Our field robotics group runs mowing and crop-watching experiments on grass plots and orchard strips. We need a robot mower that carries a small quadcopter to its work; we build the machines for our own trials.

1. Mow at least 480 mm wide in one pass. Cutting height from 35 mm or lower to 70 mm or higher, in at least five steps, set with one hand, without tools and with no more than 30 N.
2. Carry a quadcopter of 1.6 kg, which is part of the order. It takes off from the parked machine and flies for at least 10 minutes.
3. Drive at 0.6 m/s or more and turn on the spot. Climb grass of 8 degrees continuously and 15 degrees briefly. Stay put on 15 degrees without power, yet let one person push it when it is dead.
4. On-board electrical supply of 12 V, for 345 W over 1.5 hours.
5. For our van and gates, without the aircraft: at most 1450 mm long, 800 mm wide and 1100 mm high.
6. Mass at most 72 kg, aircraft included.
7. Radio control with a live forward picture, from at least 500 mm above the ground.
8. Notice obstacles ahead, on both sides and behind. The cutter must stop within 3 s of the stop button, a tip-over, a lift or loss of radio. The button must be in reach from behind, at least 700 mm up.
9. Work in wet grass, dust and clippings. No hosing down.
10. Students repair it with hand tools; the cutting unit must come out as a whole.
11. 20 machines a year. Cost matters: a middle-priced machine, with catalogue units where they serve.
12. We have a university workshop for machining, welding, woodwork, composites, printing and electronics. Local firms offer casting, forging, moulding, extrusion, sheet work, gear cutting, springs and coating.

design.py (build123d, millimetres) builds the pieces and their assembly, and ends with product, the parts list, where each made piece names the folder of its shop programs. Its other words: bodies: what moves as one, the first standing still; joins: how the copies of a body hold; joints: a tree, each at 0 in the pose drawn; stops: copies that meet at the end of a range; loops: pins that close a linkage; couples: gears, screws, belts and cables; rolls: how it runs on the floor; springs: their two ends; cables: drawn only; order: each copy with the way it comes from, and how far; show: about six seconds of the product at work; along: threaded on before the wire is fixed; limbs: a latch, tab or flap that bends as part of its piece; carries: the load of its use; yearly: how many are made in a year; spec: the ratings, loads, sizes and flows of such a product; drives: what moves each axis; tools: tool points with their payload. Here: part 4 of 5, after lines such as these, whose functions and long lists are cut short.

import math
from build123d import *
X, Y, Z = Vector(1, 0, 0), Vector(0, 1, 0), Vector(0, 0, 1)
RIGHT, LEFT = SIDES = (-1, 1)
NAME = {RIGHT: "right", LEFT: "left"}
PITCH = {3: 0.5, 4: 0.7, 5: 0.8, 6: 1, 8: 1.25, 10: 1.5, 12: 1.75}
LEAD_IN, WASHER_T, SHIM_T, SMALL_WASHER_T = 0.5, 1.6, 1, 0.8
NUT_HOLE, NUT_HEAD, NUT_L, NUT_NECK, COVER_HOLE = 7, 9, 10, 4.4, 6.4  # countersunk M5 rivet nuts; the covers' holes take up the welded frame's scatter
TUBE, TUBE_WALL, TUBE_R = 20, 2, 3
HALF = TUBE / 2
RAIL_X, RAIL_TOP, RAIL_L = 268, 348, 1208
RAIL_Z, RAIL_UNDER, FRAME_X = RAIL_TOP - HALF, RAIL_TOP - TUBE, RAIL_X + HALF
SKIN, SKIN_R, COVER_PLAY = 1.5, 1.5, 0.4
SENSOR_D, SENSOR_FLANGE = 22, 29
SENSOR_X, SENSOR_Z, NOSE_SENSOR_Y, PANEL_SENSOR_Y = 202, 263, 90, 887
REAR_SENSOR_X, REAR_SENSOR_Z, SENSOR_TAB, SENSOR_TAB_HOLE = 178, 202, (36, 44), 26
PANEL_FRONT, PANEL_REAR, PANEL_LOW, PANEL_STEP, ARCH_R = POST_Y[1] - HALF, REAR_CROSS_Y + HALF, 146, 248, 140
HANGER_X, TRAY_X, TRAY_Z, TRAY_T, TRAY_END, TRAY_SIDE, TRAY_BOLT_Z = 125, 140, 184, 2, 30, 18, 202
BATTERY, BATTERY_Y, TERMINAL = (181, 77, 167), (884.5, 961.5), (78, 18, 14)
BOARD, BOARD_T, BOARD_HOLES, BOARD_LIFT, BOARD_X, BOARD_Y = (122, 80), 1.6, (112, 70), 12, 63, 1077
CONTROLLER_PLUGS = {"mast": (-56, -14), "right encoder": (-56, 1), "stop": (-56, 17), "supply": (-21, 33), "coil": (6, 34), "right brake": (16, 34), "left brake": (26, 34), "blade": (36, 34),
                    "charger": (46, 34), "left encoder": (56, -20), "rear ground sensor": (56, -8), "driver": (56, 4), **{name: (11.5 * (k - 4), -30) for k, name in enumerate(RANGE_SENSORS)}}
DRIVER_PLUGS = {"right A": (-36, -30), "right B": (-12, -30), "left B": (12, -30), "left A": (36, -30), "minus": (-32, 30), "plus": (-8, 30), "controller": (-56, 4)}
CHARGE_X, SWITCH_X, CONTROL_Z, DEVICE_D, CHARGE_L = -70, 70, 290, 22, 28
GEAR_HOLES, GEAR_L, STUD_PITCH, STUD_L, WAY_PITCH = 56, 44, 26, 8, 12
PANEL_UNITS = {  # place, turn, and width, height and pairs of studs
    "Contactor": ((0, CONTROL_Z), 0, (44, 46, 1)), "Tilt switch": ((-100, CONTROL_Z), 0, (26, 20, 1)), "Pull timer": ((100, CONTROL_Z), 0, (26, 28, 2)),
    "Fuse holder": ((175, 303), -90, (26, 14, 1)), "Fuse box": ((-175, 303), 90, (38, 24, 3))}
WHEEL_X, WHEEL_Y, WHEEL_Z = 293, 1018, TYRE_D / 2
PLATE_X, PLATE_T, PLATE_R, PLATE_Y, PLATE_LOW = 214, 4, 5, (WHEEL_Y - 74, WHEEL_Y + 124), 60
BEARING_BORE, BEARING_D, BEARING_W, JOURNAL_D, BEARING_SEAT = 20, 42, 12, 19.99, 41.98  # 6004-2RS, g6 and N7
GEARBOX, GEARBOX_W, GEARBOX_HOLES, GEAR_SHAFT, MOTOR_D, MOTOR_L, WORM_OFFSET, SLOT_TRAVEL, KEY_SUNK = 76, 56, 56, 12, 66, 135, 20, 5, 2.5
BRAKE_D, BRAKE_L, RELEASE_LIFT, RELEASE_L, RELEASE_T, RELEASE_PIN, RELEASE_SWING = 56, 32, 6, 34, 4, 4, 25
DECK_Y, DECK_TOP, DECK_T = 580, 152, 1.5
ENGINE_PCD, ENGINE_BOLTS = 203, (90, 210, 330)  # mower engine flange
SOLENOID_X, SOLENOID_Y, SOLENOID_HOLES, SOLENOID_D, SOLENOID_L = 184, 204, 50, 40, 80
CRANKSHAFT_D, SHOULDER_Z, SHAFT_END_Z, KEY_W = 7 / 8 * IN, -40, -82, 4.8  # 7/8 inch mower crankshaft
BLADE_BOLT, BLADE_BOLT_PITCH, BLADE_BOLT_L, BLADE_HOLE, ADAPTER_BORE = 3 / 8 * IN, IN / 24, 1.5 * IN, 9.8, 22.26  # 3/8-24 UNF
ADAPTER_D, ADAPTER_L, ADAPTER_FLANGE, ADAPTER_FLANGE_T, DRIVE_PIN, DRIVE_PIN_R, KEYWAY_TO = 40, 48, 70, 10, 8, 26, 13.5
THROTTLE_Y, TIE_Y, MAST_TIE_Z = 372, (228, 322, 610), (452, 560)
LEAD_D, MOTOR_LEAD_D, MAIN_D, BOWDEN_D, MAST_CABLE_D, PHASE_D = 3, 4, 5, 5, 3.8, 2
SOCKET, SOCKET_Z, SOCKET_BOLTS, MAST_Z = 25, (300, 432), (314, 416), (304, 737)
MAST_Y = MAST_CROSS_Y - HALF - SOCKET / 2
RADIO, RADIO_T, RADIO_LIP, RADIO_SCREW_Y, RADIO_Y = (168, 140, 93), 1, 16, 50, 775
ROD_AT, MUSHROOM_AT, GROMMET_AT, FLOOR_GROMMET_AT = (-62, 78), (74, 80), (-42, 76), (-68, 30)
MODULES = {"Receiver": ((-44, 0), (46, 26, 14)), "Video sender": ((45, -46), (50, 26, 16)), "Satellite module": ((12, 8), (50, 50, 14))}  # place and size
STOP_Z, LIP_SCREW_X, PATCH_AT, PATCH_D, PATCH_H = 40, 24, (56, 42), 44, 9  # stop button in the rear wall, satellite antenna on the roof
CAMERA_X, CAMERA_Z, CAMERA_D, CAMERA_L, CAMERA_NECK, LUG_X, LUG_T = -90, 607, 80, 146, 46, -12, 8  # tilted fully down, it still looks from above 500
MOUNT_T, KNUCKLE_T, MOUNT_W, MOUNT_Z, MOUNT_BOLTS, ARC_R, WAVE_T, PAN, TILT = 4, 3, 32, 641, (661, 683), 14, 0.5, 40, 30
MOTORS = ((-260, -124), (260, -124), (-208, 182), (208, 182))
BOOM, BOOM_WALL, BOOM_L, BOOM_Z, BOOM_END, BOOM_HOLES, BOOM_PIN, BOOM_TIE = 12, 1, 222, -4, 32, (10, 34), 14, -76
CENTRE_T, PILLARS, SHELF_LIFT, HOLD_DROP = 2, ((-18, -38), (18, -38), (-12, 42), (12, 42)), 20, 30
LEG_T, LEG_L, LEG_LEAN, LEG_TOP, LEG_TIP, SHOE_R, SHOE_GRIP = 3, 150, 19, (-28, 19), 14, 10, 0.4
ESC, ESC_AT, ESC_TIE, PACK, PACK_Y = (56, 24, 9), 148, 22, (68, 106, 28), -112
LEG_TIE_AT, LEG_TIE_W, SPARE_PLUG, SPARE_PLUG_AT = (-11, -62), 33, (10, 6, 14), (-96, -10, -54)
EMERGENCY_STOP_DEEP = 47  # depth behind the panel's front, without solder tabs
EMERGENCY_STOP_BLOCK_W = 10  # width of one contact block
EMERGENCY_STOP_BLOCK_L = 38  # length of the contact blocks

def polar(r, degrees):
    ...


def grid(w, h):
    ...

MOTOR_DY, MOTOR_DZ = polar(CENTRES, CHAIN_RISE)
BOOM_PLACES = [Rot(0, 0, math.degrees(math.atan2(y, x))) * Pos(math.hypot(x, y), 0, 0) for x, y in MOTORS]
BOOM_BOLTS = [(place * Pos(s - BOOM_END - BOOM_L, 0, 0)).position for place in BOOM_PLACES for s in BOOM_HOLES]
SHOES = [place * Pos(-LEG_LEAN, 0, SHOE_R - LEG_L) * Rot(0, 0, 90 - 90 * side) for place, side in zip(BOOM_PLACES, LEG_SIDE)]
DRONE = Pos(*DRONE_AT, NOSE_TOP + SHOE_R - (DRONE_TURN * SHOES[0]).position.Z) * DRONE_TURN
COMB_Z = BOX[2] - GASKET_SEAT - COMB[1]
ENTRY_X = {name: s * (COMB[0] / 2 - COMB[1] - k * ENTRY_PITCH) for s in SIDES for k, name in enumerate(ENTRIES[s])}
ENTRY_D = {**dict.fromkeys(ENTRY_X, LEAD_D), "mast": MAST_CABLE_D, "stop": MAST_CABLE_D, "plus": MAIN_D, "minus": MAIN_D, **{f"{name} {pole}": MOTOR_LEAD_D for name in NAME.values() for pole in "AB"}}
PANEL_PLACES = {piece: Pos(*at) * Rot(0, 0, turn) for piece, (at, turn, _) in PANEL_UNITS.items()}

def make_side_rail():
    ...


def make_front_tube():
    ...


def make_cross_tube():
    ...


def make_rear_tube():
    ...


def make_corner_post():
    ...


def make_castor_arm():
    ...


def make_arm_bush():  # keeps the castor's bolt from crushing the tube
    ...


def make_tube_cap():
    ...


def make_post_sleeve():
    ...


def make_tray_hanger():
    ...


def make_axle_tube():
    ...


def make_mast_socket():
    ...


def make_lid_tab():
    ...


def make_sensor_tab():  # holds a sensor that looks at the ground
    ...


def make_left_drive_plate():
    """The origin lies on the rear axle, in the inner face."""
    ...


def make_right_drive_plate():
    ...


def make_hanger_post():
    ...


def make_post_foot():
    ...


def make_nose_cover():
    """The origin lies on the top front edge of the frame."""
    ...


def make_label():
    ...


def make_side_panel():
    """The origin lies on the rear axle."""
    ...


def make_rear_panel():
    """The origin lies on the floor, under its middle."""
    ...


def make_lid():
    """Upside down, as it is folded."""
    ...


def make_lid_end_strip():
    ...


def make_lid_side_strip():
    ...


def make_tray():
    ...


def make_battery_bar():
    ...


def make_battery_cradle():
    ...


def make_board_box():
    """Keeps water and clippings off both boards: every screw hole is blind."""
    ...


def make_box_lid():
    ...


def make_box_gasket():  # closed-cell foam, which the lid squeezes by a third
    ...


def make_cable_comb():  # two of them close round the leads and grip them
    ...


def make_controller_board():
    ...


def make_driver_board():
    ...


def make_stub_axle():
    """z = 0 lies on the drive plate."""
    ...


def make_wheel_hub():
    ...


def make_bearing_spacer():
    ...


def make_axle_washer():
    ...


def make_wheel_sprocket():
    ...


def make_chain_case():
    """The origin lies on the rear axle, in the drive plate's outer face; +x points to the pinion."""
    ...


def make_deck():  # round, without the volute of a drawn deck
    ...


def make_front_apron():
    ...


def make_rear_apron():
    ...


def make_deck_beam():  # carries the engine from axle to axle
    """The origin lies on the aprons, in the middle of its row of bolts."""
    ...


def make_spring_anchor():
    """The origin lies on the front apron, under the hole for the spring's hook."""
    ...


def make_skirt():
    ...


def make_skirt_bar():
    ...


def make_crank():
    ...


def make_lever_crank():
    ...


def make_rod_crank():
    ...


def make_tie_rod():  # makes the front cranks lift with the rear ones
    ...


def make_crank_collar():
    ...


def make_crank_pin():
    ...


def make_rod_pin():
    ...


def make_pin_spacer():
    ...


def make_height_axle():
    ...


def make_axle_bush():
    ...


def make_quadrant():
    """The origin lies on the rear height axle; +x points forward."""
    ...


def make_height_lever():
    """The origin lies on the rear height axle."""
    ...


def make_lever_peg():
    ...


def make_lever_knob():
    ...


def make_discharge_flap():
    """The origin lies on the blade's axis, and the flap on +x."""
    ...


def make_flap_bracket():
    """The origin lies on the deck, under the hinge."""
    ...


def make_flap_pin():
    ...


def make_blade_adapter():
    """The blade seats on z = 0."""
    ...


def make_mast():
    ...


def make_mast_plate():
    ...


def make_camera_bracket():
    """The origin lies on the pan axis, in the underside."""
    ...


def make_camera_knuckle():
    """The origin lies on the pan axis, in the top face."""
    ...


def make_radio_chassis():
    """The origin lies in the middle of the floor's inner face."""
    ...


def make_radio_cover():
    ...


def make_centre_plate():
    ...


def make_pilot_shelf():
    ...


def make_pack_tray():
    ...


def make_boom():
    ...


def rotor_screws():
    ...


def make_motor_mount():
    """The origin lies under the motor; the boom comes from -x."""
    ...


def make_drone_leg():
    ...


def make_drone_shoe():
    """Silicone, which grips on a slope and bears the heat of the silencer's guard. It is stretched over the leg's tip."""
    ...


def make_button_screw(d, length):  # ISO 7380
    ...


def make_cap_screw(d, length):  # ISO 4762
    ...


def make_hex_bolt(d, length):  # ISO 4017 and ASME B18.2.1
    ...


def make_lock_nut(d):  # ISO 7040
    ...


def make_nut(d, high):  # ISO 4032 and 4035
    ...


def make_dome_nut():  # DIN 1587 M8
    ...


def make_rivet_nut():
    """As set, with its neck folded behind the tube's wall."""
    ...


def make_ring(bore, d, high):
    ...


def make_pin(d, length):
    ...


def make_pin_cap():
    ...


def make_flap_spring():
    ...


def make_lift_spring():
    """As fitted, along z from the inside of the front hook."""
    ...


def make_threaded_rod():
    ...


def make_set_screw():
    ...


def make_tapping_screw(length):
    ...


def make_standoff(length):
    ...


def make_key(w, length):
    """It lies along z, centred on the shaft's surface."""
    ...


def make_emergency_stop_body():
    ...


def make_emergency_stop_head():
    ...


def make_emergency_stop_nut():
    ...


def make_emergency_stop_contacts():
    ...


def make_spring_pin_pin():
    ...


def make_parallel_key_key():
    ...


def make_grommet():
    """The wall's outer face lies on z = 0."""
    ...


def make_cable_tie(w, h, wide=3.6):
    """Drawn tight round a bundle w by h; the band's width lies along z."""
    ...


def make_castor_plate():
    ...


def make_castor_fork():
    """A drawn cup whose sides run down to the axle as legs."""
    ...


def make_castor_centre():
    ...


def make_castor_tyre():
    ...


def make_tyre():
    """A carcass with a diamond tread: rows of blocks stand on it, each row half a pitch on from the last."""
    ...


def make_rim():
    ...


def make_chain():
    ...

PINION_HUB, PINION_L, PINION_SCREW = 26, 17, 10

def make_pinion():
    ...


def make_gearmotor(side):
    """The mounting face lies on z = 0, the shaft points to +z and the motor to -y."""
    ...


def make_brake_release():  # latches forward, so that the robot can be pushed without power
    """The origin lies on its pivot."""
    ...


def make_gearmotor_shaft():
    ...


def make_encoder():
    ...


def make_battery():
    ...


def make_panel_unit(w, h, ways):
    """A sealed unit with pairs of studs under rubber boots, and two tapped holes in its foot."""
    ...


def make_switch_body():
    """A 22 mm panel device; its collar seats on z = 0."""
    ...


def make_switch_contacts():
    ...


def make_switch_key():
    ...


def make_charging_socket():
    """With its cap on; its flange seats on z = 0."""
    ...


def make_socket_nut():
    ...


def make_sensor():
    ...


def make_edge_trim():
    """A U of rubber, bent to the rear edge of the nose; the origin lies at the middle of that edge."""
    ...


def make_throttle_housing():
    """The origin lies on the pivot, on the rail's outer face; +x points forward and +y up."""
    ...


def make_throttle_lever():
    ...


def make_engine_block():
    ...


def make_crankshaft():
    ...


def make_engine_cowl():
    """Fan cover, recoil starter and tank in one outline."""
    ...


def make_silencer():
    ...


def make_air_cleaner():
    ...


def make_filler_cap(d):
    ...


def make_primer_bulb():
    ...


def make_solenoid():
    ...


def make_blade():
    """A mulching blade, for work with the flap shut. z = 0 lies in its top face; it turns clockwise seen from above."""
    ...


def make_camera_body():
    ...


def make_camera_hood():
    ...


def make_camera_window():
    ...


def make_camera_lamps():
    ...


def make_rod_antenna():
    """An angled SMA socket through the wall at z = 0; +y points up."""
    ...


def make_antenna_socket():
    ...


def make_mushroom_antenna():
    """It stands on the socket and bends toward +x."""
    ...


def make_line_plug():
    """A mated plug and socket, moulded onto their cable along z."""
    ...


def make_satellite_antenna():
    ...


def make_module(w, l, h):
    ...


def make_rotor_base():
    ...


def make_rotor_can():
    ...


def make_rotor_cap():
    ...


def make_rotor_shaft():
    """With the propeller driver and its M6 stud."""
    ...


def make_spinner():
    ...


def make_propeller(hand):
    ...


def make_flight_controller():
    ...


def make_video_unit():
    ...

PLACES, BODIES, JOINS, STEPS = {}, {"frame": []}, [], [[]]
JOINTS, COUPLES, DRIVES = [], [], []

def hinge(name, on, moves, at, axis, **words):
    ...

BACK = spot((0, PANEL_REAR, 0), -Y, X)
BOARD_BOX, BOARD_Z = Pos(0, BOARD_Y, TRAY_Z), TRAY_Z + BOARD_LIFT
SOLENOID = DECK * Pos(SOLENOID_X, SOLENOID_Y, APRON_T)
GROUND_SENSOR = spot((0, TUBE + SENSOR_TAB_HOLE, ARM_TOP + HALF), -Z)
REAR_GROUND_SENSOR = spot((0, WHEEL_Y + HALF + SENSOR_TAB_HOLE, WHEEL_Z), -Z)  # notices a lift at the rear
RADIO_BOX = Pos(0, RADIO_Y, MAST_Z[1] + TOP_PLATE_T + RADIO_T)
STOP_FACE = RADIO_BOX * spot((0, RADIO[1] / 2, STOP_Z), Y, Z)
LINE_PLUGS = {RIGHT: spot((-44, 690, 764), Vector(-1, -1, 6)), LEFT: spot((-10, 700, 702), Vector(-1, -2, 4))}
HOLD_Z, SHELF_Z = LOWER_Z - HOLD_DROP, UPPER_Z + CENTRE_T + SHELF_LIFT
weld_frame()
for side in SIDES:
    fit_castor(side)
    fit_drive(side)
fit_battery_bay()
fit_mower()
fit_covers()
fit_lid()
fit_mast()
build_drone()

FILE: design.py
JOINTS.append({"name": "stop button", "type": "slide", "on": "frame", "moves": "stop button", "at": list(STOP_FACE.position), "axis": [0, -1, 0], "range": [0, 5], "holds_by": ["Stop button body-1", "Stop button head-1"]})
hinge("main switch", "frame", "main switch", (SWITCH_X, PANEL_REAR, CONTROL_Z), Y, range=[0, 90], holds_by=["Main switch body-1", "Main switch key-1"])

# Cables

CABLES = []
RED_WIRE, BLACK_WIRE, BLUE_WIRE, WHITE_WIRE, YELLOW_WIRE = "#c01c28 plastic", "black rubber", "#2c5cd0 plastic", "white plastic", "#e8b414 plastic"
ENTRY_Z, THIN_Y, THICK_Y = TRAY_Z + COMB_Z, 1016, 1008  # thin and thick leads turn in two planes, between batteries and board box


def cable(d, finish, corners, body="frame", on=Location(), bend=4):
    """Straight runs with bends of so many diameters. A body's name among the corners starts a slack loop, which ends on that body."""
    points, bodies = [], []
    for c in corners:
        if isinstance(c, str):
            body = c
        else:
            points.append((on * Pos(Vector(c))).position)
            bodies.append(body)
    runs = [q - p for p, q in zip(points, points[1:])]
    halves = [0, *[math.tan(math.radians(a.get_angle(b)) / 2) for a, b in zip(runs, runs[1:])], 0]
    radii = [min(bend * d, 0.98 * run.length / max(a + b, 0.01)) for run, a, b in zip(runs, halves, halves[1:])]
    backs = [0, *[half * min(a, b) for half, a, b in zip(halves[1:], radii, radii[1:])], 0]
    through = []
    for k, run in enumerate(runs):
        way = run.normalized()
        ends = [(bodies[k], points[k] + way * backs[k]), (bodies[k + 1], points[k + 1] - way * backs[k + 1])]
        if bodies[k] != bodies[k + 1]:
            continue
        through += [[b, [round(v, 1) for v in p], [round(v, 3) for v in way]] for b, p in ends[:1 + ((ends[1][1] - ends[0][1]).length > d)]]
    CABLES.append({"d": d, "finish": finish, "through": through})


def plug(name, z, aside=0):
    """The run from a socket on one of the boards up to the height z."""
    s, (x, y) = (LEFT, DRIVER_PLUGS[name]) if name in DRIVER_PLUGS else (RIGHT, CONTROLLER_PLUGS[name])
    return [(s * BOARD_X + x + aside, BOARD_Y + y, h) for h in (BOARD_Z + BOARD_T, z)]


def box_lead(name, corners, finish=BLACK_WIRE, rise=0):
    """A lead from its socket out through the comb, up to the height rise if one is given, and on by the corners."""
    x, d = ENTRY_X[name], ENTRY_D[name]
    y = THIN_Y if d == LEAD_D else THICK_Y
    cable(d, finish, [*plug(name, BOARD_Z + 18), (x, BOARD_Y - 30, ENTRY_Z), (x, y, ENTRY_Z), *[(x, y, rise)] * bool(rise), *corners], bend=3)


def stud(piece, end, y, way=0):
    """The run from the plane y to a stud of a unit on the rear panel; end 1 is the upper or the outboard one."""
    _, h, ways = PANEL_UNITS[piece][2]
    tip = (BACK * PANEL_PLACES[piece] * Pos((way - (ways - 1) / 2) * WAY_PITCH, end * STUD_PITCH / 2, h + STUD_L)).position
    return [(tip.X, y, tip.Z), tuple(tip)]


def wire_power():
    x, z = TERMINAL[0], TRAY_Z + BATTERY[2] - 7
    front, rear = [y + TERMINAL[1] for y in BATTERY_Y]
    pole = lambda s, aside=0: [(s * x + aside, y, z) for y in (rear + 50, rear + 1.5)]
    switch = lambda end, y, aside=0: [(SWITCH_X + aside, v, CONTROL_Z + end * STUD_PITCH / 2) for v in (y, PANEL_REAR + SKIN - 47)]
    socket = lambda pin, y: [Vector(CHARGE_X, v, CONTROL_Z) - Z.rotate(Axis.Y, 120 * pin) * 5 for v in (y, PANEL_REAR + SKIN - CHARGE_L)]
    lead = lambda d, finish, start, *rest: cable(d, finish, [*start[::-1], *rest], bend=3)
    for s, finish in ((LEFT, RED_WIRE), (RIGHT, BLACK_WIRE)):
        cable(MAIN_D, finish, [(s * (x + 6), front, z), (s * (x + 30), front, z), (s * (x + 30), rear, z), (s * (x + 6), rear, z)])
    lead(MAIN_D, RED_WIRE, pole(LEFT), *stud("Fuse holder", 1, 1087))
    lead(MAIN_D, RED_WIRE, stud("Fuse holder", -1, 1090), (140, 1090, 266), (100, 1090, 266), *switch(-1, 1090, 4))
    lead(MAIN_D, RED_WIRE, switch(1, 1082), *stud("Contactor", 1, 1082))
    box_lead("plus", stud("Contactor", -1, 1060), RED_WIRE, 277)
    box_lead("minus", [(-30, 1060, z), (-x, 1060, z), *pole(RIGHT)], rise=290)
    cable(LEAD_D, BLACK_WIRE, [*plug("minus", 224, -5), *plug("supply", 224, 4)[::-1]])
    # Charger
    lead(MAIN_D, RED_WIRE, switch(-1, 1072, -4), (SWITCH_X - 4, 1072, 330), (-120, 1072, 330), *stud("Fuse box", 1, 1072, 2))
    lead(MOTOR_LEAD_D, RED_WIRE, stud("Fuse box", -1, 1110, 2), (-90, 1110, 315), *socket(1, 1110))
    lead(MOTOR_LEAD_D, BLACK_WIRE, socket(-1, 1060), *pole(RIGHT, -4))
    box_lead("charger", socket(0, 1050), WHITE_WIRE, 285)
    # Controller and blade
    for way, y in ((0, 1084), (1, 1078)):
        lead(MAIN_D, RED_WIRE, stud("Contactor", 1, y), *stud("Fuse box", 1, y, way))
    box_lead("supply", [(-130, 1095, 310), *stud("Fuse box", -1, 1095, 1)], RED_WIRE, 310)
    lead(MOTOR_LEAD_D, RED_WIRE, stud("Fuse box", -1, 1100, 0), (-120, 1092, 322), (60, 1092, 322), *stud("Pull timer", 1, 1092, 0))
    box_lead("blade", stud("Tilt switch", -1, 1070), BLUE_WIRE, 277)
    lead(LEAD_D, BLUE_WIRE, stud("Tilt switch", 1, 1098), (-70, 1098, 330), (90, 1098, 330), *stud("Pull timer", 1, 1098, 1))
    lead(MOTOR_LEAD_D, BLACK_WIRE, stud("Pull timer", -1, 1066, 0), (80, 1066, 338), (-x + 4, 1066, 338), *pole(RIGHT, 4))
    u, v, w = (SOLENOID * Pos(0, SOLENOID_L / 2, SOLENOID_D / 2 + 2)).position
    for k, d, finish, end, way in ((-1, MOTOR_LEAD_D, BLACK_WIRE, -1, 0), (0, MOTOR_LEAD_D, RED_WIRE, -1, 1), (1, LEAD_D, BLUE_WIRE, 1, 1)):  # common, pull and hold
        lane, at = 132 + 6 * k, u + 8 * k
        lead(d, finish, stud("Pull timer", end, 1080, way), (lane, 1040, 290), (lane, 1012, 290), (lane, 1012, 212), (at, 962 + 4 * k, 212), (at, 935, 212), "deck", (at, v + 24, w), (at, v, w))
    for s in SIDES:
        for name, finish, lane, z in (("A", RED_WIRE, 124, 266), ("B", BLACK_WIRE, 118, 272)):
            box_lead(f"{NAME[s]} {name}", [(s * lane, THICK_Y, z), (s * lane, 935, z), (s * 148, 935, z)], finish)

def wire_controls():
    shaft = Vector(PLATE_X - GEARBOX_W - 16, WHEEL_Y + MOTOR_DY, WHEEL_Z + MOTOR_DZ)
    x, y, z = PLATE_X - MOTOR_D / 2 - 2 - BRAKE_D / 2, shaft.Y - GEARBOX / 2 - MOTOR_L - BRAKE_L / 2, shaft.Z + WORM_OFFSET
    over, back = shaft.Z + 12, PANEL_REAR + SKIN - 20
    cable(5, "grey plastic", [*plug("driver", 214), *[(s * 25, BOARD_Y + 37, 230) for s in SIDES], *plug("controller", 214)[::-1]], bend=3)
    box_lead("coil", [(38, 1100, 256), (38, 1125, CONTROL_Z), (PANEL_UNITS["Contactor"][2][0] / 2, 1125, CONTROL_Z)], rise=256)
    for s in SIDES:
        box_lead(f"{NAME[s]} encoder", [(s * 110, shaft.Y, over), (s * shaft.X, shaft.Y, over)], rise=over)
        box_lead(f"{NAME[s]} brake", [(s * 112, THIN_Y, z), (s * 112, y, z), (s * x, y, z)])
        box_lead(f"{NAME[s]} sensor 4", [(s * 120, back - 10, z), (s * 149, back - 10, z), (s * 149, back - 10, REAR_SENSOR_Z), (s * REAR_SENSOR_X, back - 10, REAR_SENSOR_Z), (s * REAR_SENSOR_X, back, REAR_SENSOR_Z)], rise=z)
    x, y, z = (SOLENOID * Pos(0, -SOLENOID_L / 2 - 16, SOLENOID_D / 2 + 2)).position
    cable(4, BLACK_WIRE, [(x, y, z), (x, y - 30, z), (120, DECK_Y + 90, 225), (*[v + o for v, o in zip(polar(92, 40), (0, DECK_Y))], 235)], "deck", bend=8)


def wire_rails():
    inner, side = FRAME_X + SKIN - 20, RAIL_X - HALF - LEAD_D / 2 - 0.1

    def rail(s, k, x, z=ENTRY_Z):
        """Past the batteries, under the cross tubes and along the rail's inner face to the nose."""
        under, along = RAIL_UNDER - 15 + 5 * k, RAIL_Z - 6 + 4 * k
        return [(x, 985, z), (x, 870 - 4 * k, z), (s * 190, 838, under), (s * 190, 785, under), (s * side, 740, along), (s * side, 212, along), (s * 246, 180, under - 4)]

    for s in SIDES:
        x = [ENTRY_X[f"{NAME[s]} sensor {k}"] for k in (1, 2, 3)]
        box_lead(f"{NAME[s]} sensor 1", [(x[0], PANEL_SENSOR_Y - 14, ENTRY_Z), (s * 216, PANEL_SENSOR_Y - 14, SENSOR_Z), (s * 236, PANEL_SENSOR_Y, SENSOR_Z), (s * inner, PANEL_SENSOR_Y, SENSOR_Z)])
        box_lead(f"{NAME[s]} sensor 2", [*rail(s, 1, x[1]), (s * 232, 125, 290), (s * 232, NOSE_SENSOR_Y, SENSOR_Z), (s * inner, NOSE_SENSOR_Y, SENSOR_Z)])
        box_lead(f"{NAME[s]} sensor 3", [*rail(s, 2, x[2]), (s * 236, 120, 318), (s * SENSOR_X, 60, SENSOR_Z), (s * SENSOR_X, 20 - SKIN, SENSOR_Z)])
    back = GROUND_SENSOR.position + Z * 20
    box_lead("ground sensor", [*rail(LEFT, 0, 100, ENTRY_Z - 8), (200, 120, 300), back + Z * 50, back])
    back, over, top = REAR_GROUND_SENSOR.position + Z * 20, TRAY_Z + TRAY_SIDE + 4, WHEEL_Z + HALF + LEAD_D / 2 + 0.1
    box_lead("rear ground sensor", [(150, THIN_Y, over), (150, THIN_Y, top), (30, THIN_Y, top), back + Z * 22, back], rise=over)  # over the tray's side and along the axle tube
    z = RAIL_UNDER - BOWDEN_D / 2 - 0.1
    cable(BOWDEN_D, BLACK_WIRE, [(-FRAME_X - 10, THROTTLE_Y + 53, z), (-FRAME_X - 10, THROTTLE_Y + 80, z - 2), (-RAIL_X, 520, z), (-RAIL_X, 680, z), (-245, 732, 312), (-185, 752, 308), (-160, 775, 300),
                                 "deck", (-110, DECK_Y + 125, 235), (-62, DECK_Y + 68, 235)], bend=8)


def wire_mast():
    floor, wall, y = RADIO_BOX.position.Z, RADIO_Y - RADIO[1] / 2, MAST_Y - HALF - MAST_CABLE_D / 2 - 0.1
    down = lambda module, dx, dy, z: [(MODULES[module][0][0] + dx, RADIO_Y + MODULES[module][0][1] + dy, h) for h in (z, floor + MODULES[module][1][2])]
    z = floor + GROMMET_AT[1]
    fork = Vector(0, RADIO_Y - 6, z)
    for s, name, tail in ((RIGHT, "mast", down("Receiver", 0, 0, z)), (LEFT, "stop", [(GROMMET_AT[0] + 2, wall + 24, z), fork - Y * 14, fork])):
        x, lane, low = s * (MAST_CABLE_D / 2 + 0.05), 2 * s - 104, 256 - 2.5 * s
        through = [(LINE_PLUGS[s] * Pos(0, 0, along)).position for along in (-26, 26)]
        box_lead(name, [(lane, THICK_Y, low), (lane, y - 8, low), (x, y - 8, low + 15), (x, y - 3.2, SOCKET_Z[1] + 2), (x, y, MAST_TIE_Z[0] - 4), (x, y, MOUNT_BOLTS[0] - 10 * s),
                        *through, (GROMMET_AT[0] + x, wall - 22, z), *tail])
    for u, v in grid(EMERGENCY_STOP_BLOCK_W, EMERGENCY_STOP_BLOCK_L - 10):  # the stop lead's four cores
        end, out = [(STOP_FACE * Pos(u, k * v, 8 - EMERGENCY_STOP_DEEP)).position for k in (1, 2)]
        cable(1.2, RED_WIRE if u > 0 else BLUE_WIRE, [fork, fork + Y * 6, out - Y * 12, out, end])
    cable(LEAD_D, BLACK_WIRE, [*down("Receiver", 8, -8, floor + 36)[::-1], *down("Video sender", -15, 0, floor + 36)])
    x, y = PATCH_AT[0], RADIO_Y + PATCH_AT[1]
    cable(2, "#b8784c plastic", [(x, y, floor + RADIO[2] - 7), (x, y, floor + 50), *down("Satellite module", 20, 0, floor + 26)])
    x, y = FLOOR_GROMMET_AT[0], RADIO_Y + FLOOR_GROMMET_AT[1]
    cable(4, BLACK_WIRE, [*down("Video sender", 0, 0, floor + 50)[::-1], (x, y, floor + 50), (x, y, floor - 30), (x + 20, y + 22, MOUNT_Z + 50),
                          "camera", (CAMERA_X + 14, MAST_Y - 15, CAMERA_Z - 4), (CAMERA_X + 14, MAST_Y - CAMERA_NECK + 7, CAMERA_Z - 4)])
    for (x, z), module, dx in ((ROD_AT, "Receiver", -10), (MUSHROOM_AT, "Video sender", 18)):
        top, foot = down(module, dx, 8, floor + z)
        cable(2, "#b8784c plastic", [(x, wall + 7, floor + z), (x, wall + 17, floor + z), top, foot])
    cable(LEAD_D, BLACK_WIRE, [*down("Receiver", 16, 0, floor + 30)[::-1], *down("Satellite module", 0, 0, floor + 30)])


def wire_drone():
    lead = lambda d, finish, corners, on=Location(): cable(d, finish, corners, "drone", DRONE * on)
    z, top, pilot = BOOM_Z - BOOM / 2 - ESC[2] / 2, BOOM_Z + BOOM / 2 + PHASE_D / 2 + 0.1, SHELF_Z + CENTRE_T + 18.6
    for end, (x, y) in zip(BOOM_PLACES, MOTORS):
        middle, sx, sy = ESC_AT - end.position.length, math.copysign(1, x), math.copysign(1, y)
        at = lambda *p: (end * Pos(*p)).position
        for k in (-1, 0, 1):
            u, v = middle - 6 + 5 * k, -3.5 * k * sx
            lead(PHASE_D, BLUE_WIRE, [(u, -sx * ESC[1] / 2, z), (u, -sx * 24, z), (u + 3, -sx * 24, 14), (u + 28, v, 17), (BOOM_TIE - 10, v, top), (BOOM_TIE + 6, v, top), (-58, v, 9.5), (-32, v, 9.5), (-17, v, 2.5)], end)
        for v, finish in ((3, RED_WIRE), (-3, BLACK_WIRE)):
            lead(2.8, finish, [at(middle - ESC[0] / 2, v * sx, z), at(middle - 44, v * sx, z), (sx * 42, 2 + 14 * sy + v, HOLD_Z + 4), (sx * 23, 2 + 14 * sy + v, HOLD_Z + 4)])
        for v, finish in ((-1.4, WHITE_WIRE), (0, RED_WIRE), (1.4, BLACK_WIRE)):  # signal, 5 V and ground
            lead(1.2, finish, [at(middle - ESC[0] / 2, 9 + v, z), at(middle - 40, 10 + v, z), at(middle - 48, 14 + v, 22), (sx * 40, sy * 42, pilot + 12 - v), (sx * (8 + v), sy * 28, pilot + 12 - v), (sx * (8 + v), sy * 28, pilot)])
    for v in (-3.5, 0):  # the slack of one motor's own leads
        lead(PHASE_D, YELLOW_WIRE, [(-58, v, 9.5), (-44, v - 4, 12), (-22, v - 12, 30), (-52, v - 8, 31), (-30, v - 5, 6), (-15.5, v - 5, 2.5)], BOOM_PLACES[1])
    top = Vector(SPARE_PLUG_AT) + Z * SPARE_PLUG[2]
    for v, finish in ((-1, RED_WIRE), (1, BLACK_WIRE)):  # a spare supply lead
        u = ESC_AT - BOOM_PLACES[0].position.length + ESC[0] / 2
        lead(1.6, finish, [(u, v - 8, z), (top.X, top.Y + v, z), top + Y * v], BOOM_PLACES[0])
    for k, finish in enumerate((RED_WIRE, BLACK_WIRE)):
        y, z = PACK_Y + PACK[1] / 2, HOLD_Z - 18
        lead(4, finish, [(-26 + 10 * k, y, z), (-26 + 10 * k, y + 38 + 8 * k, z), (-66, y + 44 + 8 * k, z), (-66, y + 50 + 8 * k, HOLD_Z + 22), (-10, y + 50 + 8 * k, HOLD_Z + 22), (-10, y + 50 + 8 * k, HOLD_Z + 8)])
        lead(2, finish, [(6 + 3 * k, PACK_Y - 2, HOLD_Z + 14), (6 + 3 * k, -50, HOLD_Z + 14), (6 + 3 * k, -38, HOLD_Z + 4), (6 + 3 * k, -26, HOLD_Z + 4)])
    for y, finish in ((1, WHITE_WIRE), (4, RED_WIRE), (7, BLACK_WIRE)):
        lead(1.2, finish, [(-37, y, SHELF_Z + 24), (-37, y, pilot + 12), (-20, y, pilot + 12), (-20, y, pilot - 7)])
    lead(1.5, WHITE_WIRE, [(-44, 8, SHELF_Z + 12), (-60, 8, SHELF_Z + 12), (-60, 8, HOLD_Z - 4), (0, -16, HOLD_Z - 48)])  # the receiver's aerial


wire_power()
wire_controls()
wire_rails()
wire_mast()
wire_drone()


def copies(piece, shape):
    return [where * shape for where in PLACES[piece]]


if __name__ == "__main__":
    assembly = Compound(children=[
        *copies("Front tube", make_front_tube()),  # Front tube
        *copies("Side rail", make_side_rail()),  # Side rail
        *copies("Cross tube", make_cross_tube()),  # Cross tube
        *copies("Rear tube", make_rear_tube()),  # Rear tube
        *copies("Corner post", make_corner_post()),  # Corner post
        *copies("Castor arm", make_castor_arm()),  # Castor arm
        *copies("Arm bush", make_arm_bush()),  # Arm bush
        *copies("Tube cap", make_tube_cap()),  # Tube cap
        *copies("Post sleeve", make_post_sleeve()),  # Post sleeve
        *copies("Tray hanger", make_tray_hanger()),  # Tray hanger
        *copies("Axle tube", make_axle_tube()),  # Axle tube
        *copies("Mast socket", make_mast_socket()),  # Mast socket
        *copies("Lid tab", make_lid_tab()),  # Lid tab
        *copies("Left drive plate", make_left_drive_plate()),  # Left drive plate
        *copies("Right drive plate", make_right_drive_plate()),  # Right drive plate
        *copies("Hanger post", make_hanger_post()),  # Hanger post
        *copies("Post foot", make_post_foot()),  # Post foot
        *copies("Nose cover", make_nose_cover()),  # Nose cover
        *copies("Label", make_label()),  # Label
        *copies("Side panel", make_side_panel()),  # Side panel
        *copies("Rear panel", make_rear_panel()),  # Rear panel
        *copies("Lid", make_lid()),  # Lid
        *copies("Lid end strip", make_lid_end_strip()),  # Lid end strip
        *copies("Lid side strip", make_lid_side_strip()),  # Lid side strip
        *copies("Tray", make_tray()),  # Tray
        *copies("Battery bar", make_battery_bar()),  # Battery bar
        *copies("Battery cradle", make_battery_cradle()),  # Battery cradle
        *copies("Controller board", make_controller_board()),  # Controller board
        *copies("Driver board", make_driver_board()),  # Driver board
        *copies("Stub axle", make_stub_axle()),  # Stub axle
        *copies("Wheel hub", make_wheel_hub()),  # Wheel hub
        *copies("Bearing spacer", make_bearing_spacer()),  # Bearing spacer
        *copies("Axle washer", make_axle_washer()),  # Axle washer
        *copies("Wheel sprocket", make_wheel_sprocket()),  # Wheel sprocket
        *copies("Chain case", make_chain_case()),  # Chain case
        *copies("Deck", make_deck()),  # Deck
        *copies("Front apron", make_front_apron()),  # Front apron
        *copies("Rear apron", make_rear_apron()),  # Rear apron
        *copies("Skirt", make_skirt()),  # Skirt
        *copies("Skirt bar", make_skirt_bar()),  # Skirt bar
        *copies("Crank", make_crank()),  # Crank
        *copies("Lever crank", make_lever_crank()),  # Lever crank
        *copies("Rod crank", make_rod_crank()),  # Rod crank
        *copies("Tie rod", make_tie_rod()),  # Tie rod
        *copies("Crank collar", make_crank_collar()),  # Crank collar
        *copies("Crank pin", make_crank_pin()),  # Crank pin
        *copies("Rod pin", make_rod_pin()),  # Rod pin
        *copies("Pin spacer", make_pin_spacer()),  # Pin spacer
        *copies("Height axle", make_height_axle()),  # Height axle
        *copies("Axle bush", make_axle_bush()),  # Axle bush
        *copies("Quadrant", make_quadrant()),  # Quadrant
        *copies("Height lever", make_height_lever()),  # Height lever
        *copies("Lever peg", make_lever_peg()),  # Lever peg
        *copies("Lever knob", make_lever_knob()),  # Lever knob
        *copies("Discharge flap", make_discharge_flap()),  # Discharge flap
        *copies("Flap bracket", make_flap_bracket()),  # Flap bracket
        *copies("Flap pin", make_flap_pin()),  # Flap pin
        *copies("Blade adapter", make_blade_adapter()),  # Blade adapter
        *copies("Mast", make_mast()),  # Mast
        *copies("Mast plate", make_mast_plate()),  # Mast plate
        *copies("Camera bracket", make_camera_bracket()),  # Camera bracket
        *copies("Camera knuckle", make_camera_knuckle()),  # Camera knuckle
        *copies("Radio chassis", make_radio_chassis()),  # Radio chassis
        *copies("Radio cover", make_radio_cover()),  # Radio cover
        *copies("Centre plate", make_centre_plate()),  # Centre plate
        *copies("Pilot shelf", make_pilot_shelf()),  # Pilot shelf
        *copies("Pack tray", make_pack_tray()),  # Pack tray
        *copies("Boom", make_boom()),  # Boom
        *copies("Motor mount", make_motor_mount()),  # Motor mount
        *copies("Drone leg", make_drone_leg()),  # Drone leg
        *copies("Drone shoe", make_drone_shoe()),  # Drone shoe
        *copies("Sensor tab", make_sensor_tab()),  # Sensor tab
        *copies("Board box", make_board_box()),  # Board box
        *copies("Box lid", make_box_lid()),  # Box lid
        *copies("Box gasket", make_box_gasket()),  # Box gasket
        *copies("Cable comb", make_cable_comb()),  # Cable comb
        *copies("Deck beam", make_deck_beam()),  # Deck beam
        *copies("Spring anchor", make_spring_anchor()),  # Spring anchor
        *copies("Castor plate", make_castor_plate()),  # Castor plate
        *copies("Castor fork", make_castor_fork()),  # Castor fork
        *copies("Castor centre", make_castor_centre()),  # Castor centre
        *copies("Castor tyre", make_castor_tyre()),  # Castor tyre
        *copies("Tyre", make_tyre()),  # Tyre
        *copies("Rim", make_rim()),  # Rim
        *copies("Bearing outer ring", make_ring(27.2, BEARING_D, BEARING_W)),  # Bearing outer ring
        *copies("Bearing inner ring", make_ring(BEARING_BORE, 27, BEARING_W)),  # Bearing inner ring
        *copies("Right gearmotor", make_gearmotor(RIGHT)),  # Right gearmotor
        *copies("Left gearmotor", make_gearmotor(LEFT)),  # Left gearmotor
        *copies("Gearmotor shaft", make_gearmotor_shaft()),  # Gearmotor shaft
        *copies("Brake release", make_brake_release()),  # Brake release
        *copies("Gearmotor key", make_parallel_key_key()),  # Gearmotor key
        *copies("Encoder", make_encoder()),  # Encoder
        *copies("Pinion", make_pinion()),  # Pinion
        *copies("Chain", make_chain()),  # Chain
        *copies("Battery", make_battery()),  # Battery
        *copies("Contactor", make_panel_unit(*PANEL_UNITS["Contactor"][2])),  # Contactor
        *copies("Fuse holder", make_panel_unit(*PANEL_UNITS["Fuse holder"][2])),  # Fuse holder
        *copies("Fuse box", make_panel_unit(*PANEL_UNITS["Fuse box"][2])),  # Fuse box
        *copies("Pull timer", make_panel_unit(*PANEL_UNITS["Pull timer"][2])),  # Pull timer
        *copies("Tilt switch", make_panel_unit(*PANEL_UNITS["Tilt switch"][2])),  # Tilt switch
        *copies("Stop button body", make_emergency_stop_body()),  # Stop button body
        *copies("Stop button nut", make_emergency_stop_nut()),  # Stop button nut
        *copies("Stop button contacts", make_emergency_stop_contacts()),  # Stop button contacts
        *copies("Main switch body", make_switch_body()),  # Main switch body
        *copies("Main switch nut", make_ring(22, 29, 6)),  # Main switch nut
        *copies("Main switch contacts", make_switch_contacts()),  # Main switch contacts
        *copies("Stop button head", make_emergency_stop_head()),  # Stop button head
        *copies("Main switch key", make_switch_key()),  # Main switch key
        *copies("Charging socket", make_charging_socket()),  # Charging socket
        *copies("Socket nut", make_socket_nut()),  # Socket nut
        *copies("Sensor", make_sensor()),  # Sensor
        *copies("Sensor nut", make_ring(SENSOR_D, 28, 5)),  # Sensor nut
        *copies("Edge trim", make_edge_trim()),  # Edge trim
        *copies("Throttle housing", make_throttle_housing()),  # Throttle housing
        *copies("Throttle lever", make_throttle_lever()),  # Throttle lever
        *copies("Rail tie", make_cable_tie(TUBE + LEAD_D + 0.2, TUBE)),  # Rail tie
        *copies("Bowden tie", make_cable_tie(TUBE + LEAD_D + 0.2, TUBE + BOWDEN_D + 0.2)),  # Bowden tie
        *copies("Mast tie", make_cable_tie(TUBE + MAST_CABLE_D + 0.2, TUBE)),  # Mast tie
        *copies("Engine block", make_engine_block()),  # Engine block
        *copies("Crankshaft", make_crankshaft()),  # Crankshaft
        *copies("Engine cowl", make_engine_cowl()),  # Engine cowl
        *copies("Silencer", make_silencer()),  # Silencer
        *copies("Air cleaner", make_air_cleaner()),  # Air cleaner
        *copies("Oil cap", make_filler_cap(44)),  # Oil cap
        *copies("Fuel cap", make_filler_cap(58)),  # Fuel cap
        *copies("Primer bulb", make_primer_bulb()),  # Primer bulb
        *copies("Brake solenoid", make_solenoid()),  # Brake solenoid
        *copies("Blade", make_blade()),  # Blade
        *copies("Blade key", make_key(KEY_W, 28)),  # Blade key
        *copies("Friction washer", make_ring(BLADE_HOLE, 64, 3)),  # Friction washer
        *copies("Blade bolt", make_hex_bolt(BLADE_BOLT, BLADE_BOLT_L)),  # Blade bolt
        *copies("Spring pin", make_spring_pin_pin()),  # Spring pin
        *copies("Flap spring", make_flap_spring()),  # Flap spring
        *copies("Lift spring", make_lift_spring()),  # Lift spring
        *copies("Rivet nut", make_rivet_nut()),  # Rivet nut
        *copies("Pin cap", make_pin_cap()),  # Pin cap
        *copies("Drive pin", make_pin(DRIVE_PIN, 14)),  # Drive pin
        *copies("Camera body", make_camera_body()),  # Camera body
        *copies("Camera hood", make_camera_hood()),  # Camera hood
        *copies("Camera window", make_camera_window()),  # Camera window
        *copies("Camera lamps", make_camera_lamps()),  # Camera lamps
        *copies("Receiver", make_module(*MODULES["Receiver"][1])),  # Receiver
        *copies("Video sender", make_module(*MODULES["Video sender"][1])),  # Video sender
        *copies("Satellite module", make_module(*MODULES["Satellite module"][1])),  # Satellite module
        *copies("Grommet", make_grommet()),  # Grommet
        *copies("Rod antenna", make_rod_antenna()),  # Rod antenna
        *copies("Antenna socket", make_antenna_socket()),  # Antenna socket
        *copies("Mushroom antenna", make_mushroom_antenna()),  # Mushroom antenna
        *copies("Satellite antenna", make_satellite_antenna()),  # Satellite antenna
        *copies("Line plug", make_line_plug()),  # Line plug
        *copies("Rotor base", make_rotor_base()),  # Rotor base
        *copies("Rotor can", make_rotor_can()),  # Rotor can
        *copies("Rotor cap", make_rotor_cap()),  # Rotor cap
        *copies("Rotor shaft", make_rotor_shaft()),  # Rotor shaft
        *copies("Spinner", make_spinner()),  # Spinner
        *copies("Left propeller", make_propeller(1)),  # Left propeller
        *copies("Right propeller", make_propeller(-1)),  # Right propeller
        *copies("Speed controller", make_module(*ESC)),  # Speed controller
        *copies("Boom tie", make_cable_tie(BOOM, BOOM + PHASE_D + 0.2, 2.5)),  # Boom tie
        *copies("Leg tie", make_cable_tie(LEG_TIE_W, LEG_T)),  # Leg tie
        *copies("Controller tie", make_cable_tie(ESC[1], ESC[2] + BOOM)),  # Controller tie
        *copies("Spare plug", make_module(*SPARE_PLUG)),  # Spare plug
        *copies("Pack strap", make_cable_tie(PACK[1], PACK[2] + CENTRE_T, 7.6)),  # Pack strap
        *copies("Flight pack", make_module(*PACK)),  # Flight pack
        *copies("Power module", make_module(46, 56, 8)),  # Power module
        *copies("Video unit", make_video_unit()),  # Video unit
        *copies("Flight controller", make_flight_controller()),  # Flight controller
        *copies("Flight receiver", make_module(14, 40, 22)),  # Flight receiver
        *copies("Standoff M3x10", make_standoff(10)),  # Standoff M3x10
        *copies("Standoff M3x20", make_standoff(20)),  # Standoff M3x20
        *copies("Standoff M3x30", make_standoff(30)),  # Standoff M3x30
        *copies("Button screw M3x6", make_button_screw(3, 6)),  # Button screw M3x6
        *copies("Button screw M3x12", make_button_screw(3, 12)),  # Button screw M3x12
        *copies("Button screw M4x8", make_button_screw(4, 8)),  # Button screw M4x8
        *copies("Button screw M4x10", make_button_screw(4, 10)),  # Button screw M4x10
        *copies("Button screw M5x8", make_button_screw(5, 8)),  # Button screw M5x8
        *copies("Button screw M5x10", make_button_screw(5, 10)),  # Button screw M5x10
        *copies("Button screw M5x12", make_button_screw(5, 12)),  # Button screw M5x12
        *copies("Button screw M5x16", make_button_screw(5, 16)),  # Button screw M5x16
        *copies("Button screw M5x30", make_button_screw(5, 30)),  # Button screw M5x30
        *copies("Button screw M5x35", make_button_screw(5, 35)),  # Button screw M5x35
        *copies("Button screw M6x16", make_button_screw(6, 16)),  # Button screw M6x16
        *copies("Button screw M6x20", make_button_screw(6, 20)),  # Button screw M6x20
        *copies("Cap screw M3x8", make_cap_screw(3, 8)),  # Cap screw M3x8
        *copies("Cap screw M3x25", make_cap_screw(3, 25)),  # Cap screw M3x25
        *copies("Cap screw M6x12", make_cap_screw(6, 12)),  # Cap screw M6x12
        *copies("Cap screw M6x16", make_cap_screw(6, 16)),  # Cap screw M6x16
        *copies("Cap screw M6x20", make_cap_screw(6, 20)),  # Cap screw M6x20
        *copies("Cap screw M6x30", make_cap_screw(6, 30)),  # Cap screw M6x30
        *copies("Hex bolt M8x20", make_hex_bolt(8, 20)),  # Hex bolt M8x20
        *copies("Hex bolt M8x30", make_hex_bolt(8, 30)),  # Hex bolt M8x30
        *copies("Lock nut M3", make_lock_nut(3)),  # Lock nut M3
        *copies("Lock nut M5", make_lock_nut(5)),  # Lock nut M5
        *copies("Lock nut M6", make_lock_nut(6)),  # Lock nut M6
        *copies("Lock nut M8", make_lock_nut(8)),  # Lock nut M8
        *copies("Lock nut M12", make_lock_nut(12)),  # Lock nut M12
        *copies("Dome nut M8", make_dome_nut()),  # Dome nut M8
        *copies("Nut M6", make_nut(6, 5.2)),  # Nut M6
        *copies("Thin nut M6", make_nut(6, 3)),  # Thin nut M6
        *copies("Washer M8", make_ring(8.4, 16, WASHER_T)),  # Washer M8
        *copies("Washer M6", make_ring(6.4, 12, WASHER_T)),  # Washer M6
        *copies("Washer M5", make_ring(5.3, 10, SHIM_T)),  # Washer M5
        *copies("Washer M4", make_ring(4.3, 9, SMALL_WASHER_T)),  # Washer M4
        *copies("Wave washer M5", make_ring(5.3, 10, WAVE_T)),  # Wave washer M5
        *copies("Set screw M5x6", make_set_screw()),  # Set screw M5x6
        *copies("Tapping screw", make_tapping_screw(6.5)),  # Tapping screw
        *copies("Tapping screw 2.9x9.5", make_tapping_screw(9.5)),  # Tapping screw 2.9x9.5
        *copies("Battery rod", make_threaded_rod()),  # Battery rod
    ])


def made(folder, material, finish, **words):
    return {"folder": folder, "material": material, "finish": finish, **words}


def bought(name, material, finish, grams, threads=(), **words):
    return {"bought": name, "material": material, "finish": finish, "grams": grams, **({"threads": threads} if threads else {}), **words}


def plated(name):
    return {"bought": name, "finish": ZINC}


def thread(d, start, end, male=False, pitch=None):
    return {"male": male, "d": d, "pitch": pitch or PITCH[d], "from": list(start), "to": list(end)}


def rotors(degrees):
    return {f"rotor {k + 1}": degrees for k in range(len(MOTORS))}


SHOW_RUN = 700
STEEL, SHEET, ALUMINIUM, ACETAL, RUBBER = "mild steel S235", "steel DC01", "aluminium 6061-T6", "acetal (POM)", "rubber EPDM"
LAMINATE = "phenolic laminate"
ORANGE, RED_ORANGE, BLACK, GREY, ZINC = "#f04e14 paint", "#c8381a paint", "#1c1c1e paint", "#84949a paint", "zinc steel"
YELLOW, AMBER, BLUE, CHARCOAL = "#e8b414 plastic", "#b8862c plastic", "#2c5cd0 plastic", "#28282b plastic"
CASTOR = "swivel castor, oval top plate with holes at 100, 125 x 37 black rubber on a steel centre, 100 kg"
WHEEL = "pneumatic wheel 3.00-4 with inner tube, 260 x 85, four-bolt rim, 150 kg"
BEARING = "sealed ball bearing 6004-2RS, 20 x 42 x 12"
CHARGE_SOCKET = "sealed keyed three-pole charging socket with cap, M22, 20 A"
GEARMOTOR = "worm gear motor 12 V 120 W, 13 A, 20:1, 160 rpm, 5 N m, shaft 12, with spring-applied brake 0.8 N m 6 W and latching hand release"
ENGINE = "four-stroke petrol motor for mowers, 160 cc, 2.6 kW, upright shaft 7/8 inch tapped 3/8-24 UNF, with flywheel brake"
STOP_BUTTON = "emergency stop button 22 mm, 40 mm head, twist release, 2 NC"
MAIN_SWITCH = "battery switch 22 mm, 12 V 100 A, with key"
SENSOR = "sealed ultrasonic range sensor M22, 5 V 0.1 W, 40 kHz"
THROTTLE_UNIT = "mower throttle control with friction pivot and Bowden cable"
CAMERA_UNIT = "bullet camera with sun hood and infrared lamps, 12 V 4 W"
MUSHROOM = "mushroom antenna 5.8 GHz with angled bulkhead socket"
ROTOR = "brushless outrunner motor 2814, 900 KV, 27 A, with propeller driver M6"
GEARMOTOR_THREADS = [*[thread(6, (*p, 0), (*p, -12)) for p in grid(GEARBOX_HOLES, GEARBOX_HOLES)], *[thread(3, (s * 23, 0, -GEARBOX_W), (s * 23, 0, 8 - GEARBOX_W)) for s in SIDES]]
FOOT_THREADS = [thread(4, (0, s * GEAR_HOLES / 2, 0), (0, s * GEAR_HOLES / 2, 8)) for s in SIDES]
STUD_THREADS = [thread(6, (0, 0, -7), (0, 0, 0), True)]

product = {
    "name": "Robot mower with quadcopter",
    "yearly": 20,
    "pieces": {
        "Front tube": made("front_tube", STEEL, ORANGE),
        "Side rail": made("side_rail", STEEL, ORANGE),
        "Cross tube": made("cross_tube", STEEL, ORANGE),
        "Rear tube": made("rear_tube", STEEL, ORANGE),
        "Corner post": made("corner_post", STEEL, ORANGE),
        "Castor arm": made("castor_arm", STEEL, ORANGE),
        "Arm bush": made("arm_bush", STEEL, ORANGE),
        "Tube cap": made("tube_cap", STEEL, ORANGE),
        "Post sleeve": made("post_sleeve", STEEL, ORANGE),
        "Tray hanger": made("tray_hanger", STEEL, ORANGE),
        "Axle tube": made("axle_tube", STEEL, ORANGE),
        "Mast socket": made("mast_socket", STEEL, ORANGE),
        "Lid tab": made("lid_tab", STEEL, ORANGE),
        "Left drive plate": made("left_drive_plate", STEEL, ORANGE),
        "Right drive plate": made("right_drive_plate", STEEL, ORANGE),
        "Hanger post": made("hanger_post", STEEL, ORANGE),
        "Post foot": made("post_foot", STEEL, ORANGE),
        "Nose cover": made("nose_cover", SHEET, ORANGE),
        "Label": made("label", "PET", "white plastic"),
        "Side panel": made("side_panel", SHEET, ORANGE),
        "Rear panel": made("rear_panel", SHEET, ORANGE),
        "Lid": made("lid", SHEET, ORANGE),
        "Lid end strip": made("lid_end_strip", RUBBER, "black rubber"),
        "Lid side strip": made("lid_side_strip", RUBBER, "black rubber"),
        "Tray": made("tray", SHEET, BLACK),
        "Battery bar": made("battery_bar", STEEL, ZINC),
        "Battery cradle": made("battery_cradle", "PP", "black plastic"),
        "Controller board": made("controller_board", "FR4", "green plastic"),
        "Driver board": made("driver_board", "FR4", "green plastic"),
        "Stub axle": made("stub_axle", "steel C45", ZINC),
        "Wheel hub": made("wheel_hub", ALUMINIUM, "aluminium"),
        "Bearing spacer": made("bearing_spacer", ALUMINIUM, "aluminium"),
        "Axle washer": made("axle_washer", "steel C45", ZINC),
        "Wheel sprocket": made("wheel_sprocket", "steel C45", ZINC),
        "Chain case": made("chain_case", "PA12", "black plastic"),
        "Deck": made("deck", SHEET, BLACK),
        "Front apron": made("front_apron", SHEET, BLACK),
        "Rear apron": made("rear_apron", SHEET, BLACK),
        "Skirt": made("skirt", RUBBER, "black rubber"),
        "Skirt bar": made("skirt_bar", SHEET, BLACK),
        "Crank": made("crank", STEEL, ZINC),
        "Lever crank": made("lever_crank", STEEL, ZINC),
        "Rod crank": made("rod_crank", STEEL, ZINC),
        "Tie rod": made("tie_rod", STEEL, BLACK),
        "Crank collar": made("crank_collar", STEEL, ZINC),
        "Crank pin": made("crank_pin", STEEL, ZINC),
        "Rod pin": made("rod_pin", STEEL, ZINC),
        "Pin spacer": made("pin_spacer", ACETAL, "black plastic"),
        "Height axle": made("height_axle", "steel C45", ZINC),
        "Axle bush": made("axle_bush", ACETAL, "black plastic"),
        "Quadrant": made("quadrant", STEEL, "#6c7c80 paint"),
        "Height lever": made("height_lever", "spring steel", ZINC),
        "Lever peg": made("lever_peg", "steel C45", ZINC),
        "Lever knob": made("lever_knob", "PA12", YELLOW),
        "Discharge flap": made("discharge_flap", "PA12", CHARCOAL),
        "Flap bracket": made("flap_bracket", SHEET, BLACK),
        "Flap pin": made("flap_pin", "steel C45", ZINC),
        "Blade adapter": made("blade_adapter", "steel C45", ZINC),
        "Mast": made("mast", STEEL, RED_ORANGE),
        "Mast plate": made("mast_plate", STEEL, RED_ORANGE),
        "Camera bracket": made("camera_bracket", STEEL, "white paint"),
        "Camera knuckle": made("camera_knuckle", STEEL, "white paint"),
        "Radio chassis": made("radio_chassis", SHEET, GREY),
        "Radio cover": made("radio_cover", SHEET, GREY),
        "Centre plate": made("centre_plate", LAMINATE, "black plastic"),
        "Pilot shelf": made("pilot_shelf", LAMINATE, "#b8682c plastic"),
        "Pack tray": made("pack_tray", LAMINATE, "black plastic"),
        "Boom": made("boom", "aluminium 6063-T6", "black anodised"),
        "Motor mount": made("motor_mount", "PA12", "black plastic"),
        "Drone leg": made("drone_leg", LAMINATE, AMBER),
        "Drone shoe": made("drone_shoe", "silicone", AMBER),
        "Sensor tab": made("sensor_tab", STEEL, ORANGE),
        "Board box": made("board_box", "PA12", "black plastic"),
        "Box lid": made("box_lid", SHEET, BLACK),
        "Box gasket": made("box_gasket", "foam", "black rubber"),
        "Cable comb": made("cable_comb", RUBBER, "black rubber"),
        "Deck beam": made("deck_beam", STEEL, BLACK),
        "Spring anchor": made("spring_anchor", STEEL, BLACK),
        "Castor plate": bought(CASTOR, "zinc steel", "chrome", 300),
        "Castor fork": bought(CASTOR, "zinc steel", ZINC, 400),
        "Castor centre": bought(CASTOR, "zinc steel", ZINC, 170),
        "Castor tyre": bought(CASTOR, "rubber", "black rubber", 280),
        "Tyre": bought(WHEEL, "rubber", "black rubber", 1080),
        "Rim": bought(WHEEL, "PP", "#c8202c plastic", 190),
        "Bearing outer ring": bought(BEARING, "steel", "steel", 46),
        "Bearing inner ring": bought(BEARING, "steel", "steel", 23),
        "Right gearmotor": bought(GEARMOTOR, "aluminium and steel", "dark grey paint", 3150, GEARMOTOR_THREADS),
        "Left gearmotor": bought(GEARMOTOR, "aluminium and steel", "dark grey paint", 3150, GEARMOTOR_THREADS),
        "Gearmotor shaft": bought(GEARMOTOR, "steel", "steel", 130),
        "Brake release": bought(GEARMOTOR, "steel", "red plastic", 20),
        "Gearmotor key": bought("parallel key DIN6885 A 4 x 4 x 16, steel C45", "steel C45", "steel", 2),
        "Encoder": bought("sealed magnetic encoder 5 V, 512 lines, bore 12", "PC", "black plastic", 25),
        "Pinion": bought("sprocket 06B-1, 12 teeth, bore 12, keyway 4", "steel C45", "steel", 75, [thread(5, (0, PINION_HUB / 2, -PINION_SCREW), (0, GEAR_SHAFT / 2, -PINION_SCREW))]),
        "Chain": bought("roller chain 06B-1, simplex, 52 pitches", "steel", "grey steel", 200),
        "Battery": bought("lithium iron phosphate battery 12.8 V 24 Ah, 181 x 77 x 167, with 40 A protection and thermistor", "ABS and lithium iron phosphate", "black plastic", 2900),
        "Contactor": bought("sealed DC contactor 80 A, coil 12 V 5 W", "PA6", "black plastic", 220, FOOT_THREADS),
        "Fuse holder": bought("covered MIDI fuse holder with fuse 32 V 40 A", "PA6", "black plastic", 45, FOOT_THREADS),

        "Fuse box": bought("sealed three-way fuse box with slow fuses 32 V 10 A, 5 A and 10 A", "PA6", "black plastic", 70, FOOT_THREADS),
        "Pull timer": bought("sealed pull-coil timer relay 12 V 40 A, one pulse of 0.5 s, with suppressor diodes", "PA6", "black plastic", 70, FOOT_THREADS),
        "Tilt switch": bought("sealed oil-damped tip-over switch 12 V 2 A, opens past 30 degrees", "PA6", "black plastic", 50, FOOT_THREADS),
        "Stop button body": bought(STOP_BUTTON, "PA6", "black plastic", 14, [thread(22, (0, 0, -13), (0, 0, -0.5), True, 1.5)]),
        "Stop button nut": bought(STOP_BUTTON, "PA6", "grey plastic", 4, [thread(22, (0, 0, -8), (0, 0, -2), False, 1.5)]),
        "Stop button contacts": bought(STOP_BUTTON, "PA6", "grey plastic", 28),
        "Main switch body": bought(MAIN_SWITCH, "PA6", "black plastic", 14, [thread(22, (0, 0, -9.5), (0, 0, -0.5), True, 1.5)]),
        "Main switch nut": bought(MAIN_SWITCH, "PA6", "grey plastic", 4, [thread(22, (0, 0, 0), (0, 0, 6), False, 1.5)]),
        "Main switch contacts": bought(MAIN_SWITCH, "PA6", "grey plastic", 70),
        "Stop button head": bought(STOP_BUTTON, "PA6", "red plastic", 14),
        "Main switch key": bought(MAIN_SWITCH, "PA6", "red plastic", 9),
        "Charging socket": bought(CHARGE_SOCKET, "PA6", "black plastic", 22, [thread(DEVICE_D, (0, 0, -12), (0, 0, 0), True, 1)]),
        "Socket nut": bought(CHARGE_SOCKET, "PA6", "black plastic", 2, [thread(DEVICE_D, (0, 0, 0), (0, 0, 5), False, 1)]),
        "Sensor": bought(SENSOR, "ABS", "black plastic", 14, [thread(SENSOR_D, (0, 0, -20), (0, 0, -0.5), True, 1)]),
        "Sensor nut": bought(SENSOR, "ABS", "black plastic", 2, [thread(SENSOR_D, (0, 0, 0), (0, 0, 5), False, 1)]),
        "Edge trim": bought("rubber edge trim for 1.5 mm sheet, 505 long", "rubber EPDM", "black rubber", 70),
        "Throttle housing": bought(THROTTLE_UNIT, "PP", CHARCOAL, 70),
        "Throttle lever": bought(THROTTLE_UNIT, "PP", "black plastic", 15),
        "Rail tie": bought("cable tie 3.6 x 150", "PA6", "white plastic", 0.5, flexible=True),
        "Bowden tie": bought("cable tie 3.6 x 150", "PA6", "white plastic", 0.5, flexible=True),
        "Mast tie": bought("cable tie 3.6 x 150", "PA6", "white plastic", 0.5, flexible=True),
        "Engine block": bought(ENGINE, "aluminium", "dark grey paint", 5600, [thread(8, (*polar(ENGINE_PCD / 2, a), 0), (*polar(ENGINE_PCD / 2, a), 16)) for a in ENGINE_BOLTS]),
        "Crankshaft": bought(ENGINE, "steel", "steel", 3000, [thread(BLADE_BOLT, (0, 0, SHAFT_END_Z), (0, 0, SHAFT_END_Z + 30), False, BLADE_BOLT_PITCH)]),
        "Engine cowl": bought(ENGINE, "PP", "black plastic", 1300),
        "Silencer": bought(ENGINE, "steel", BLACK, 700),
        "Air cleaner": bought(ENGINE, "PP", "black plastic", 400),
        "Oil cap": bought(ENGINE, "PA6", YELLOW, 20),
        "Fuel cap": bought(ENGINE, "HDPE", YELLOW, 25),
        "Primer bulb": bought(ENGINE, "rubber NBR", YELLOW, 5),
        "Brake solenoid": bought("three-wire two-coil engine stop solenoid 12 V with Bowden cable, stroke 25, pulls 55 N at 30 A, holds 120 N at 0.8 A", "zinc steel", BLACK, 520, [thread(4, (s * SOLENOID_HOLES / 2, 0, 0), (s * SOLENOID_HOLES / 2, 0, 7)) for s in SIDES]),
        "Blade": bought("mulching mower blade 533, centre hole 3/8 inch, hardened boron steel", "steel", BLACK, 920),
        "Blade key": bought("parallel key 3/16 x 3/16 x 1 1/8 inch", "steel C45", "steel", 5),
        "Friction washer": bought("mower blade friction washer 9.8 x 64 x 3", "spring steel", ZINC, 74),
        "Blade bolt": bought("hexagon bolt 3/8-24 UNF x 1 1/2 inch, grade 8", "steel", ZINC, 28, [thread(BLADE_BOLT, (0, 0, 0), (0, 0, -BLADE_BOLT_L), True, BLADE_BOLT_PITCH)]),
        "Spring pin": bought("slotted spring pin ISO 8752 4 x 20, heavy duty, 11.24 kN", "spring steel", "blackened steel", 1.2),
        "Flap spring": bought("torsion spring, stainless wire 2.5, 13 outside, 11 turns, 19 N mm a degree, fitted 45 degrees from free", "spring steel", "steel", 16, flexible=True),
        "Lift spring": bought("extension spring with crossed hooks, wire 2.8, 22 outside, 40 turns, free length 150, 2.2 N/mm, initial tension 35 N", "spring steel", ZINC, 135),
        "Rivet nut": bought("countersunk rivet nut M5, knurled, for a 2 mm wall", "zinc steel", ZINC, 1.7, [thread(5, (0, 0, -NUT_NECK), (0, 0, -NUT_L))], set=True),
        "Pin cap": bought("domed push-on cap with toothed washer, for a 6 mm rod", "spring steel", ZINC, 1.1, flexible=True),
        "Drive pin": {"bought": "ISO2338 8x14"},
        "Camera body": bought(CAMERA_UNIT, "aluminium", "#d4d6d8 paint", 400, [thread(5, (LUG_X, y, 0), (LUG_X + LUG_T, y, 0)) for y in (0, -ARC_R)]),
        "Camera hood": bought(CAMERA_UNIT, "aluminium", "#d4d6d8 paint", 110),
        "Camera window": bought(CAMERA_UNIT, "glass", "black plastic", 35),
        "Camera lamps": bought(CAMERA_UNIT, "PC", "grey plastic", 5),
        "Receiver": bought("control receiver 2.4 GHz, 5 V 0.3 W", "ABS", "black plastic", 15),
        "Video sender": bought("video sender 5.8 GHz, 12 V 3 W", "aluminium", "aluminium", 25),
        "Satellite module": bought("satellite receiver module 5 V 0.3 W", "ABS", "black plastic", 30),
        "Grommet": bought("thin-lipped cable grommet, groove 12 x 1, bore 8", "rubber", "black rubber", 0.7, flexible=True),
        "Rod antenna": bought("rod antenna 2.4 GHz with bulkhead socket", "TPE", "black plastic", 14, STUD_THREADS),
        "Antenna socket": bought(MUSHROOM, "brass", "brass", 6, STUD_THREADS),
        "Mushroom antenna": bought(MUSHROOM, "ABS", "#eadce6 plastic", 10),
        "Satellite antenna": bought("flat satellite patch antenna 1575 MHz with bulkhead stud and seal", "ASA", "grey plastic", 25, STUD_THREADS),
        "Line plug": bought("sealed in-line plug and socket M8, moulded on its cable", "TPU", "black plastic", 5),
        "Rotor base": bought(ROTOR, "aluminium and copper", "#d88c1c paint", 55, [thread(3, (*p, 0), (*p, 5)) for p in rotor_screws()]),
